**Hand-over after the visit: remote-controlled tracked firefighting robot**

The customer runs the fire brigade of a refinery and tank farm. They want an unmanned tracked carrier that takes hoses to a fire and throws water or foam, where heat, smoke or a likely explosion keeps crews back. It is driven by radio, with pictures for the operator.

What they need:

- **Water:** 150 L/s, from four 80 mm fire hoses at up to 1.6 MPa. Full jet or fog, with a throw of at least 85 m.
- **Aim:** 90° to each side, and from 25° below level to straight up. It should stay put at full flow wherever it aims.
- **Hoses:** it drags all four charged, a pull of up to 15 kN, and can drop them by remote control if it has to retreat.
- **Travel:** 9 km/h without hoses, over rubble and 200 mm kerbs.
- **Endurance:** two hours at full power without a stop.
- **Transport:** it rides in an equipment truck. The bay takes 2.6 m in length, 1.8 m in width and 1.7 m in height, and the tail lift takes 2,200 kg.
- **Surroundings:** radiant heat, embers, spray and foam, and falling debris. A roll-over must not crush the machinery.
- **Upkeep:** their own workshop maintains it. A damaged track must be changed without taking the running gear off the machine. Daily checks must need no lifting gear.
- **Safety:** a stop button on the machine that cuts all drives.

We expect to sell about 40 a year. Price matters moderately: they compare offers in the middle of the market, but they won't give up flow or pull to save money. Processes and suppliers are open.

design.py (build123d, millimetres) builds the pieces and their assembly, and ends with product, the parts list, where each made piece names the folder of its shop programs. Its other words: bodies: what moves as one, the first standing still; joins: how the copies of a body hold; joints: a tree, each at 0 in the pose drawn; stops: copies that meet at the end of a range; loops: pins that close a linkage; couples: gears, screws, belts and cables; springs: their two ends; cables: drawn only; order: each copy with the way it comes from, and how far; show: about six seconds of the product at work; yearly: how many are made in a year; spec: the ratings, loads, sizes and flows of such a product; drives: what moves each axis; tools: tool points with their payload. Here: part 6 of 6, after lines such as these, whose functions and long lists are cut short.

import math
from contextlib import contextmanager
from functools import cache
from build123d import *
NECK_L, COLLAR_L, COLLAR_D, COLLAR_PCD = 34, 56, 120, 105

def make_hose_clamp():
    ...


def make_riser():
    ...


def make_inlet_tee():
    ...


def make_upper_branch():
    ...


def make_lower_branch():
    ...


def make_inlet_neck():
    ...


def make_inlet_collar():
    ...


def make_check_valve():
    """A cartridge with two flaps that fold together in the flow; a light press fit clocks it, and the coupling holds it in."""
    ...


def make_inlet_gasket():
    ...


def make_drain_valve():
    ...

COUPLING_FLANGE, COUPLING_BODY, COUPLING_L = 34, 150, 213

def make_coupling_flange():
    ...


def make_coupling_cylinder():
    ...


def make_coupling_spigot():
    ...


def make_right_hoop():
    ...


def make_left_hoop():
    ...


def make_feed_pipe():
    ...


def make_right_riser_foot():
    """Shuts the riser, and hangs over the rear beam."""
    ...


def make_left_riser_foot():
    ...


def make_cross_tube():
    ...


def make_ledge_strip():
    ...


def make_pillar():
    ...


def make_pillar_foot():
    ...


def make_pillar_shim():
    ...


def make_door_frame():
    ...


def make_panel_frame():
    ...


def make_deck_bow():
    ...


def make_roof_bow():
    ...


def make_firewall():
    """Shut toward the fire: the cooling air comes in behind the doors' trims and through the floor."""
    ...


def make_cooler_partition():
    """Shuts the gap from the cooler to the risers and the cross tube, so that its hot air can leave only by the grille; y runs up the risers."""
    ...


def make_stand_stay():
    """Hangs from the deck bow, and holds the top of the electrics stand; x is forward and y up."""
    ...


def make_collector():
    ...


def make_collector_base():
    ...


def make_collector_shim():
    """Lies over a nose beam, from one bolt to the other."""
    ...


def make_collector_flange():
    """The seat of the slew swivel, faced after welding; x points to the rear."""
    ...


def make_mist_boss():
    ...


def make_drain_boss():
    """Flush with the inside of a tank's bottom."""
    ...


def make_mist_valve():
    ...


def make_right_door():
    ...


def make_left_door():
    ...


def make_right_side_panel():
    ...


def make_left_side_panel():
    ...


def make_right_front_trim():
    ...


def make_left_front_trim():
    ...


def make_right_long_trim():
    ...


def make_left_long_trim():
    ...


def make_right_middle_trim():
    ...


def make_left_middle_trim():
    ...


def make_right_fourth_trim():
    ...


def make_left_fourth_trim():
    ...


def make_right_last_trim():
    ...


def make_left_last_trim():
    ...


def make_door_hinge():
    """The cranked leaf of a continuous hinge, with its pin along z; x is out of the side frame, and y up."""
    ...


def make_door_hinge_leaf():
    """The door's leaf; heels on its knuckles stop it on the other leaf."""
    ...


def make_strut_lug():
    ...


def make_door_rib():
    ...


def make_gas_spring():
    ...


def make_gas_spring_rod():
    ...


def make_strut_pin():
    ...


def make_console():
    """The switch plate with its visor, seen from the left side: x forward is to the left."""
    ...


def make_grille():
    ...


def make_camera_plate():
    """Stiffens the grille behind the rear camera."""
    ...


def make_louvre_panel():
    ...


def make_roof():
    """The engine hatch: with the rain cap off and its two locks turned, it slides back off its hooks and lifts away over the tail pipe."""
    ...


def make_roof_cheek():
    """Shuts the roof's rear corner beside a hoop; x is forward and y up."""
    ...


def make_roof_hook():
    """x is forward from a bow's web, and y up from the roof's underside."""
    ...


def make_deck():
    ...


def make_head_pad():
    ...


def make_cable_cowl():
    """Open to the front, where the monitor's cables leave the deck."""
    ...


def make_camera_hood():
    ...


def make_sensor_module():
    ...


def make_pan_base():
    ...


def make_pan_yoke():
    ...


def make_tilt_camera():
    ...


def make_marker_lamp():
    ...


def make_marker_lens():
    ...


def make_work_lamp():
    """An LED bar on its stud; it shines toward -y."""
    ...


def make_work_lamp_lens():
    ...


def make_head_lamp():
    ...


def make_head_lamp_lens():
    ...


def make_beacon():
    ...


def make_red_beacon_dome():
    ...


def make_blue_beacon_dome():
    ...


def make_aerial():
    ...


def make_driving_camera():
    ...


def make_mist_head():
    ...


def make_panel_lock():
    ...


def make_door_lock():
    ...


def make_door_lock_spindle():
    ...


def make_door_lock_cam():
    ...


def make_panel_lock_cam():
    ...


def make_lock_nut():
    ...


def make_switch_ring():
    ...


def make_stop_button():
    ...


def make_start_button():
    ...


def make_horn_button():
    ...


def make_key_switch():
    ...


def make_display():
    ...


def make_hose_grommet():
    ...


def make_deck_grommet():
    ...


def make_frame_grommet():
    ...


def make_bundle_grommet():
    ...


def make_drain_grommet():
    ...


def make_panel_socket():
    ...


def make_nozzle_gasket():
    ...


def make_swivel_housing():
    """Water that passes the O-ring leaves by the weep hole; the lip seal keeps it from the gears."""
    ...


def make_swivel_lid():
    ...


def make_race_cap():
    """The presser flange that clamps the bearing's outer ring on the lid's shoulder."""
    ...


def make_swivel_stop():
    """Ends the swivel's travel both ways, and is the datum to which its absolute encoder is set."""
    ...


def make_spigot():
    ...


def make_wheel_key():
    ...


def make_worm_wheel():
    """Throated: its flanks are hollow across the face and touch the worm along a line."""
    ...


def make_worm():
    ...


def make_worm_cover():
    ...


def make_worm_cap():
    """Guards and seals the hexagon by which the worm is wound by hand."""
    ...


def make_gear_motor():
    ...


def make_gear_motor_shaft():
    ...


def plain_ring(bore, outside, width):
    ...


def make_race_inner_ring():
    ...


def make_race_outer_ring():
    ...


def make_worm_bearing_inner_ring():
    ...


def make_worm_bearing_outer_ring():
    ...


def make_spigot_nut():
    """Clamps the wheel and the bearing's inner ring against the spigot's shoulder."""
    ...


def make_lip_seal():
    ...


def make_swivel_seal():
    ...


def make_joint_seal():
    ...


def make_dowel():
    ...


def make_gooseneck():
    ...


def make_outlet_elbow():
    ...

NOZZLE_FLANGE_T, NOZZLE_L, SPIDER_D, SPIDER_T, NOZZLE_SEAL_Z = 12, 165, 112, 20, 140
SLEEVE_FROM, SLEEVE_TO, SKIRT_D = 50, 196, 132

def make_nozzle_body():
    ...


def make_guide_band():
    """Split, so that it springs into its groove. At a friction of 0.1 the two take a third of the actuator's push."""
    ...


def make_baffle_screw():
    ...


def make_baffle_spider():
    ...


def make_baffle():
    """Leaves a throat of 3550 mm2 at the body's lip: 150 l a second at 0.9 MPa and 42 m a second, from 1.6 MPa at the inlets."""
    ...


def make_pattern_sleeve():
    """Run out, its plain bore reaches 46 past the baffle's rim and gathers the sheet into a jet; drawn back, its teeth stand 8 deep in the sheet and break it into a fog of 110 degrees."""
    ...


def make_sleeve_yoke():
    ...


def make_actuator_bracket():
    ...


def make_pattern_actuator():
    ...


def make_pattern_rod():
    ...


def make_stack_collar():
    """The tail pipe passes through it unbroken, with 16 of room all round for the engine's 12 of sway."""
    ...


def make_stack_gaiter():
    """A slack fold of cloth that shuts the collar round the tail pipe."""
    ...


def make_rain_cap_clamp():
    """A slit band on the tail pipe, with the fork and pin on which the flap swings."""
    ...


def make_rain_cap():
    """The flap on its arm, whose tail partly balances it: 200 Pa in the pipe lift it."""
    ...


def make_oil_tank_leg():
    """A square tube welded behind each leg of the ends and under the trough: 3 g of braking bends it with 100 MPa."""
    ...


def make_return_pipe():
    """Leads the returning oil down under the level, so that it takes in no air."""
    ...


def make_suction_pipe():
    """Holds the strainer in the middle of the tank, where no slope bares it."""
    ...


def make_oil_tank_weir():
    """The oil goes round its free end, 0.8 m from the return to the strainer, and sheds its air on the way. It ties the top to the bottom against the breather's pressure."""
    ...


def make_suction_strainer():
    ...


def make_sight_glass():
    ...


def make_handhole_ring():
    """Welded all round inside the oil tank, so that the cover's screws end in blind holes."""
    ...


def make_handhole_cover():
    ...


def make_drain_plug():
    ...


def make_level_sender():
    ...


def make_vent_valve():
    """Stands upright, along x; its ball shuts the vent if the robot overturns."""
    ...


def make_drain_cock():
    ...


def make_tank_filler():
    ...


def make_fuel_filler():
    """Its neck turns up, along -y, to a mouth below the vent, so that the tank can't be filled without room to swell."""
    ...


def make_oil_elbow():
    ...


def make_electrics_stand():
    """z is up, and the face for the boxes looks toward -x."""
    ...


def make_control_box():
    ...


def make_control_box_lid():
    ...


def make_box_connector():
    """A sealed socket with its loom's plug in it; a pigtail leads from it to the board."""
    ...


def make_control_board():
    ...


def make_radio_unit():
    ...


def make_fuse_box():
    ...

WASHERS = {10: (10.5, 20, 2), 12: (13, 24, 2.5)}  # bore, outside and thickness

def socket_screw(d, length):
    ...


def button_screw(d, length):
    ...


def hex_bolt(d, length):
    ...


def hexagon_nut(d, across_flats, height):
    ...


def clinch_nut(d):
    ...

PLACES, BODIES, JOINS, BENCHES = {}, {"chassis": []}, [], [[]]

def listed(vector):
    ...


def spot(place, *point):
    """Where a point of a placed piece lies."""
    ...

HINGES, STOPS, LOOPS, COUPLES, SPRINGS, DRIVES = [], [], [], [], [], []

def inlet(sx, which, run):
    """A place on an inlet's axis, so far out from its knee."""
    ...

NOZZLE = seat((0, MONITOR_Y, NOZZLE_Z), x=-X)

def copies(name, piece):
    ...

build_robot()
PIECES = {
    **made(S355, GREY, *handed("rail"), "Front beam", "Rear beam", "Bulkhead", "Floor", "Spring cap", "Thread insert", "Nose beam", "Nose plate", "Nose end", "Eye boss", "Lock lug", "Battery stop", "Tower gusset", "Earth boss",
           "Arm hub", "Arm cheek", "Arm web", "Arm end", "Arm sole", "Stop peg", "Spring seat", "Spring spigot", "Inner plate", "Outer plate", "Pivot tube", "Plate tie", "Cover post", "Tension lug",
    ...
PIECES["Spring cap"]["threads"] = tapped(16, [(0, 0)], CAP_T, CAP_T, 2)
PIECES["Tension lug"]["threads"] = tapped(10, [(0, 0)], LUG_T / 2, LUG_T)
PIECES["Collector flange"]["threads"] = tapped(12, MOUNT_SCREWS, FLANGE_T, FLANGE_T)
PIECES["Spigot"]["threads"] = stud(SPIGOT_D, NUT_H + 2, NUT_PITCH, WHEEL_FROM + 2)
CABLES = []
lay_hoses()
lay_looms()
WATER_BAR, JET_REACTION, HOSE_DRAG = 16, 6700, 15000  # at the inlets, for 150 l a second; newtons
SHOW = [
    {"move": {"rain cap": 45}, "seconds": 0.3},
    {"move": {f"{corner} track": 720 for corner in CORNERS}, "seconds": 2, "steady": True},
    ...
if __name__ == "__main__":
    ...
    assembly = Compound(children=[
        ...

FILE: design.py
        *copies("Suction pipe", make_suction_pipe()),  # Suction pipe
        *copies("Return pipe", make_return_pipe()),  # Return pipe
        *copies("Oil tank weir", make_oil_tank_weir()),  # Oil tank weir
        *copies("Oil elbow", make_oil_elbow()),  # Oil elbow
        *copies("Electrics stand", make_electrics_stand()),  # Electrics stand
        *copies("Clinch nut M5", clinch_nut(5)),  # Clinch nut M5
        *copies("Control box", make_control_box()),  # Control box
        *copies("Socket screw M5x10", socket_screw(5, 10)),  # Socket screw M5x10
        *copies("Radio unit", make_radio_unit()),  # Radio unit
        *copies("Fuse box", make_fuse_box()),  # Fuse box
        *copies("Box connector", make_box_connector()),  # Box connector
        *copies("Oil tank leg", make_oil_tank_leg()),  # Oil tank leg
        *copies("Handhole ring", make_handhole_ring()),  # Handhole ring
        *copies("Handhole cover", make_handhole_cover()),  # Handhole cover
        *copies("Level sender", make_level_sender()),  # Level sender
        *copies("Drain boss", make_drain_boss()),  # Drain boss
        *copies("Drain plug", make_drain_plug()),  # Drain plug
        *copies("Vent valve", make_vent_valve()),  # Vent valve
        *copies("Drain cock", make_drain_cock()),  # Drain cock
        *copies("Sight glass", make_sight_glass()),  # Sight glass
        *copies("Drain grommet", make_drain_grommet()),  # Drain grommet
        *copies("Stand stay", make_stand_stay()),  # Stand stay
        *copies("Left hoop", make_left_hoop()),  # Left hoop
        *copies("Cooler partition", make_cooler_partition()),  # Cooler partition
        *copies("Bundle grommet", make_bundle_grommet()),  # Bundle grommet
        *copies("Panel socket", make_panel_socket()),  # Panel socket
        *copies("Pillar shim", make_pillar_shim()),  # Pillar shim
        *copies("Collector shim", make_collector_shim()),  # Collector shim
        *copies("Hose clamp", make_hose_clamp()),  # Hose clamp
        *copies("Socket screw M6x12", socket_screw(6, 12)),  # Socket screw M6x12
        *copies("Socket screw M6x80", socket_screw(6, 80)),  # Socket screw M6x80
        *copies("Socket screw M10x20", socket_screw(10, 20)),  # Socket screw M10x20
        *copies("Washer M12", plain_ring(*WASHERS[12])),  # Washer M12
        *copies("Hex bolt M12x55", hex_bolt(12, 55)),  # Hex bolt M12x55
        *copies("Control board", make_control_board()),  # Control board
        *copies("Button screw M3x8", button_screw(3, 8)),  # Button screw M3x8
        *copies("Control box lid", make_control_box_lid()),  # Control box lid
        *copies("Socket screw M5x16", socket_screw(5, 16)),  # Socket screw M5x16
        *copies("Right hoop", make_right_hoop()),  # Right hoop
        *copies("Inlet tee", make_inlet_tee()),  # Inlet tee
        *copies("Riser", make_riser()),  # Riser
        *copies("Right riser foot", make_right_riser_foot()),  # Right riser foot
        *copies("Upper branch", make_upper_branch()),  # Upper branch
        *copies("Inlet neck", make_inlet_neck()),  # Inlet neck
        *copies("Inlet collar", make_inlet_collar()),  # Inlet collar
        *copies("Lower branch", make_lower_branch()),  # Lower branch
        *copies("Pillar", make_pillar()),  # Pillar
        *copies("Pillar foot", make_pillar_foot()),  # Pillar foot
        *copies("Door frame", make_door_frame()),  # Door frame
        *copies("Strut lug", make_strut_lug()),  # Strut lug
        *copies("Panel frame", make_panel_frame()),  # Panel frame
        *copies("Clinch nut M6", clinch_nut(6)),  # Clinch nut M6
        *copies("Cross tube", make_cross_tube()),  # Cross tube
        *copies("Ledge strip", make_ledge_strip()),  # Ledge strip
        *copies("Deck bow", make_deck_bow()),  # Deck bow
        *copies("Roof bow", make_roof_bow()),  # Roof bow
        *copies("Firewall", make_firewall()),  # Firewall
        *copies("Left riser foot", make_left_riser_foot()),  # Left riser foot
        *copies("Collector base", make_collector_base()),  # Collector base
        *copies("Collector", make_collector()),  # Collector
        *copies("Feed pipe", make_feed_pipe()),  # Feed pipe
        *copies("Mist boss", make_mist_boss()),  # Mist boss
        *copies("Collector flange", make_collector_flange()),  # Collector flange
        *copies("Head lamp", make_head_lamp()),  # Head lamp
        *copies("Head lamp lens", make_head_lamp_lens()),  # Head lamp lens

        *copies("Driving camera", make_driving_camera()),  # Driving camera
        *copies("Thin nut M12", hexagon_nut(12, 18, 6)),  # Thin nut M12
        *copies("Drain valve", make_drain_valve()),  # Drain valve
        *copies("Mist valve", make_mist_valve()),  # Mist valve
        *copies("Fuel filler", make_fuel_filler()),  # Fuel filler
        *copies("Tank filler", make_tank_filler()),  # Tank filler
        *copies("Suction strainer", make_suction_strainer()),  # Suction strainer
        *copies("Spigot", make_spigot()),  # Spigot
        *copies("Swivel lid", make_swivel_lid()),  # Swivel lid
        *copies("Race inner ring", make_race_inner_ring()),  # Race inner ring
        *copies("Race outer ring", make_race_outer_ring()),  # Race outer ring
        *copies("Wheel key", make_wheel_key()),  # Wheel key
        *copies("Worm wheel", make_worm_wheel()),  # Worm wheel
        *copies("Race cap", make_race_cap()),  # Race cap
        *copies("Spigot nut", make_spigot_nut()),  # Spigot nut
        *copies("Lip seal", make_lip_seal()),  # Lip seal
        *copies("Swivel stop", make_swivel_stop()),  # Swivel stop
        *copies("Socket screw M8x40", socket_screw(8, 40)),  # Socket screw M8x40
        *copies("Socket screw M10x16", socket_screw(10, 16)),  # Socket screw M10x16
        *copies("Socket screw M12x150", socket_screw(12, 150)),  # Socket screw M12x150
        *copies("Joint seal", make_joint_seal()),  # Joint seal
        *copies("Guide band", make_guide_band()),  # Guide band
        *copies("Swivel seal", make_swivel_seal()),  # Swivel seal
        *copies("Dowel", make_dowel()),  # Dowel
        *copies("Swivel housing", make_swivel_housing()),  # Swivel housing
        *copies("Socket screw M8x90", socket_screw(8, 90)),  # Socket screw M8x90
        *copies("Worm", make_worm()),  # Worm
        *copies("Worm bearing inner ring", make_worm_bearing_inner_ring()),  # Worm bearing inner ring
        *copies("Worm bearing outer ring", make_worm_bearing_outer_ring()),  # Worm bearing outer ring
        *copies("Worm cover", make_worm_cover()),  # Worm cover
        *copies("Gear motor", make_gear_motor()),  # Gear motor
        *copies("Gear motor shaft", make_gear_motor_shaft()),  # Gear motor shaft
        *copies("Socket screw M6x16", socket_screw(6, 16)),  # Socket screw M6x16
        *copies("Worm cap", make_worm_cap()),  # Worm cap
        *copies("Gooseneck", make_gooseneck()),  # Gooseneck
        *copies("Outlet elbow", make_outlet_elbow()),  # Outlet elbow
        *copies("Nozzle gasket", make_nozzle_gasket()),  # Nozzle gasket
        *copies("Nozzle body", make_nozzle_body()),  # Nozzle body
        *copies("Baffle spider", make_baffle_spider()),  # Baffle spider
        *copies("Baffle", make_baffle()),  # Baffle
        *copies("Baffle screw", make_baffle_screw()),  # Baffle screw
        *copies("Actuator bracket", make_actuator_bracket()),  # Actuator bracket
        *copies("Pattern actuator", make_pattern_actuator()),  # Pattern actuator
        *copies("Pattern rod", make_pattern_rod()),  # Pattern rod
        *copies("Pattern sleeve", make_pattern_sleeve()),  # Pattern sleeve
        *copies("Sleeve yoke", make_sleeve_yoke()),  # Sleeve yoke
        *copies("Nut M8", hexagon_nut(8, 13, 6.8)),  # Nut M8
        *copies("Frame grommet", make_frame_grommet()),  # Frame grommet
        *copies("Right side panel", make_right_side_panel()),  # Right side panel
        *copies("Right fourth trim", make_right_fourth_trim()),  # Right fourth trim
        *copies("Right last trim", make_right_last_trim()),  # Right last trim
        *copies("Mist head", make_mist_head()),  # Mist head
        *copies("Clinch nut M4", clinch_nut(4)),  # Clinch nut M4
        *copies("Marker lamp", make_marker_lamp()),  # Marker lamp
        *copies("Marker lens", make_marker_lens()),  # Marker lens
        *copies("Button screw M4x12", button_screw(4, 12)),  # Button screw M4x12
        *copies("Button screw M6x12", button_screw(6, 12)),  # Button screw M6x12
        *copies("Door hinge", make_door_hinge()),  # Door hinge
        *copies("Door hinge leaf", make_door_hinge_leaf()),  # Door hinge leaf
        *copies("Button screw M5x10", button_screw(5, 10)),  # Button screw M5x10
        *copies("Nut M5", hexagon_nut(5, 8, 4.7)),  # Nut M5
        *copies("Right door", make_right_door()),  # Right door
        *copies("Right front trim", make_right_front_trim()),  # Right front trim
        *copies("Right long trim", make_right_long_trim()),  # Right long trim
        *copies("Right middle trim", make_right_middle_trim()),  # Right middle trim
        *copies("Door rib", make_door_rib()),  # Door rib
        *copies("Door lock", make_door_lock()),  # Door lock
        *copies("Door lock spindle", make_door_lock_spindle()),  # Door lock spindle
        *copies("Lock nut", make_lock_nut()),  # Lock nut
        *copies("Gas spring", make_gas_spring()),  # Gas spring
        *copies("Gas spring rod", make_gas_spring_rod()),  # Gas spring rod
        *copies("Strut pin", make_strut_pin()),  # Strut pin
        *copies("Door lock cam", make_door_lock_cam()),  # Door lock cam
        *copies("Left side panel", make_left_side_panel()),  # Left side panel
        *copies("Left fourth trim", make_left_fourth_trim()),  # Left fourth trim
        *copies("Left last trim", make_left_last_trim()),  # Left last trim
        *copies("Console", make_console()),  # Console
        *copies("Button screw M4x8", button_screw(4, 8)),  # Button screw M4x8
        *copies("Stop button", make_stop_button()),  # Stop button
        *copies("Switch ring", make_switch_ring()),  # Switch ring
        *copies("Start button", make_start_button()),  # Start button
        *copies("Horn button", make_horn_button()),  # Horn button
        *copies("Key switch", make_key_switch()),  # Key switch
        *copies("Display", make_display()),  # Display
        *copies("Left door", make_left_door()),  # Left door
        *copies("Left front trim", make_left_front_trim()),  # Left front trim
        *copies("Left long trim", make_left_long_trim()),  # Left long trim
        *copies("Left middle trim", make_left_middle_trim()),  # Left middle trim
        *copies("Grille", make_grille()),  # Grille
        *copies("Louvre panel", make_louvre_panel()),  # Louvre panel
        *copies("Camera plate", make_camera_plate()),  # Camera plate
        *copies("Panel lock", make_panel_lock()),  # Panel lock
        *copies("Panel lock cam", make_panel_lock_cam()),  # Panel lock cam
        *copies("Hose grommet", make_hose_grommet()),  # Hose grommet
        *copies("Work lamp", make_work_lamp()),  # Work lamp
        *copies("Work lamp lens", make_work_lamp_lens()),  # Work lamp lens
        *copies("Aerial", make_aerial()),  # Aerial
        *copies("Deck", make_deck()),  # Deck
        *copies("Cable cowl", make_cable_cowl()),  # Cable cowl
        *copies("Head pad", make_head_pad()),  # Head pad
        *copies("Deck grommet", make_deck_grommet()),  # Deck grommet
        *copies("Roof", make_roof()),  # Roof
        *copies("Roof hook", make_roof_hook()),  # Roof hook
        *copies("Roof cheek", make_roof_cheek()),  # Roof cheek
        *copies("Beacon", make_beacon()),  # Beacon
        *copies("Red beacon dome", make_red_beacon_dome()),  # Red beacon dome
        *copies("Blue beacon dome", make_blue_beacon_dome()),  # Blue beacon dome
        *copies("Stack collar", make_stack_collar()),  # Stack collar
        *copies("Stack gaiter", make_stack_gaiter()),  # Stack gaiter
        *copies("Rain cap", make_rain_cap()),  # Rain cap
        *copies("Check valve", make_check_valve()),  # Check valve
        *copies("Inlet gasket", make_inlet_gasket()),  # Inlet gasket
        *copies("Coupling flange", make_coupling_flange()),  # Coupling flange
        *copies("Socket screw M6x30", socket_screw(6, 30)),  # Socket screw M6x30
        *copies("Coupling cylinder", make_coupling_cylinder()),  # Coupling cylinder
        *copies("Coupling spigot", make_coupling_spigot()),  # Coupling spigot
        *copies("Pan base", make_pan_base()),  # Pan base
        *copies("Pan yoke", make_pan_yoke()),  # Pan yoke
        *copies("Tilt camera", make_tilt_camera()),  # Tilt camera
        *copies("Camera hood", make_camera_hood()),  # Camera hood
        *copies("Sensor module", make_sensor_module()),  # Sensor module
        *copies("Button screw M5x8", button_screw(5, 8)),  # Button screw M5x8
        *copies("Rain cap clamp", make_rain_cap_clamp()),  # Rain cap clamp
    ])

product = {
    "name": "Four-track diesel firefighting robot",
    "yearly": 40,
    "pieces": PIECES,
    "bodies": BODIES,
    "joins": JOINS,
    "joints": HINGES,
    "stops": STOPS,
    "loops": LOOPS,
    "couples": COUPLES,
    "springs": SPRINGS,
    "drives": DRIVES,
    "tools": [{"on": "Pattern sleeve-1", "at": listed(spot(NOZZLE, 0, 0, SLEEVE_TO)), "payload_kg": 8}],  # a foam barrel
    # Rails: 24 V, 250 A from two 12 V batteries in series and the 55 A alternator, through the isolator to the starter and the fuses. Minus runs from the battery to the
    # frame's earth point and on to the engine (starter, alternator), and to the fuse box's minus bar, to which every other load returns by a core of its own cable.
    # From the fuse box: 30 A to the control board (J1), 20 A to the engine's controller, and 5 A to the radio unit, which feeds the cameras and gas sensors (1.6 A in all).
    # On the board: 24 V behind the stop relay K1 for all drives and the starter relay, each branch behind a fuse of its own; 24 V at 1 A for console and relay coils;
    # 24 V at 1 A for the 5 V and 3.3 V logic, and for the 5 V of sensors and encoders, which has its own converter and a resettable fuse for each plug.
    # Slew and elevation motors (7.5 A): a bridge each on J2 and J3, with a 15 A fuse and a shunt that limits it to 11 A; their absolute encoders, which follow
    # the hand crank too: RS-422 on J11 and J12. Pattern actuator (1.3 A, limited by its driver) and its sensor: J4. Pan-tilt head (2 A, own drivers): J9, fused at 4 A behind K1.
    # Travel motors: oil from the pump, whose four coils (3 A fuse) and two pressure sensors hang on J5; their spring brakes and the hose release on the valve block's
    # six coils (J6, two 3 A fuses), whose loom runs on to the four shift valves (1.7 A, a driver and a 3 A fuse of their own) and speed pickups.
    # Engine: the run signal (1 A fuse) and a CAN of its own on J7, with the tanks' senders. The controller asks for 900 to 2600 rpm with the stick, and keeps the pumps'
    # torque under 150 N m: full stroke up to 14.5 MPa, 58% at 25 MPa, and less while the engine is more than 200 rpm under what was asked, so that it doesn't stall.
    # Console (J8): buttons, key, display, CAN sockets, and the stop button in K1's coil; the controller senses a stop and keeps K1 off until start is pressed.
    # Radio: CAN, J9. Lamps, beacons, mist valves and starter: relays in the fuse box, switched from J10. The fan turns with the engine.
    "cables": CABLES,
    "order": BENCHES[0],
    "show": SHOW,
    "spec": {
        "grams": 2000000,
        "size": [2320, 1600, None],
        "volts": 24,
        "loads": [
            *({"on": f"Tow eye-{k}", "newtons": HOSE_DRAG / 2, "way": [0, -1, 0]} for k in (1, 2)),
            {"on": "Outlet elbow-1", "newtons": JET_REACTION, "way": [0, 0, -1], "at": listed(NOZZLE.position)},
            *({"in": copy, "bar": WATER_BAR} for copy in ("Right hoop-1", "Collector-1", "Gooseneck-1")),
        ],
        "flows": [{"of": "water", "bar": WATER_BAR, "in": listed(inlet(1, "Upper", NECK_L + COLLAR_L + COUPLING_L - 8).position), "out": listed(spot(NOZZLE, 0, 55, NOZZLE_L + 22))}],
    },
}
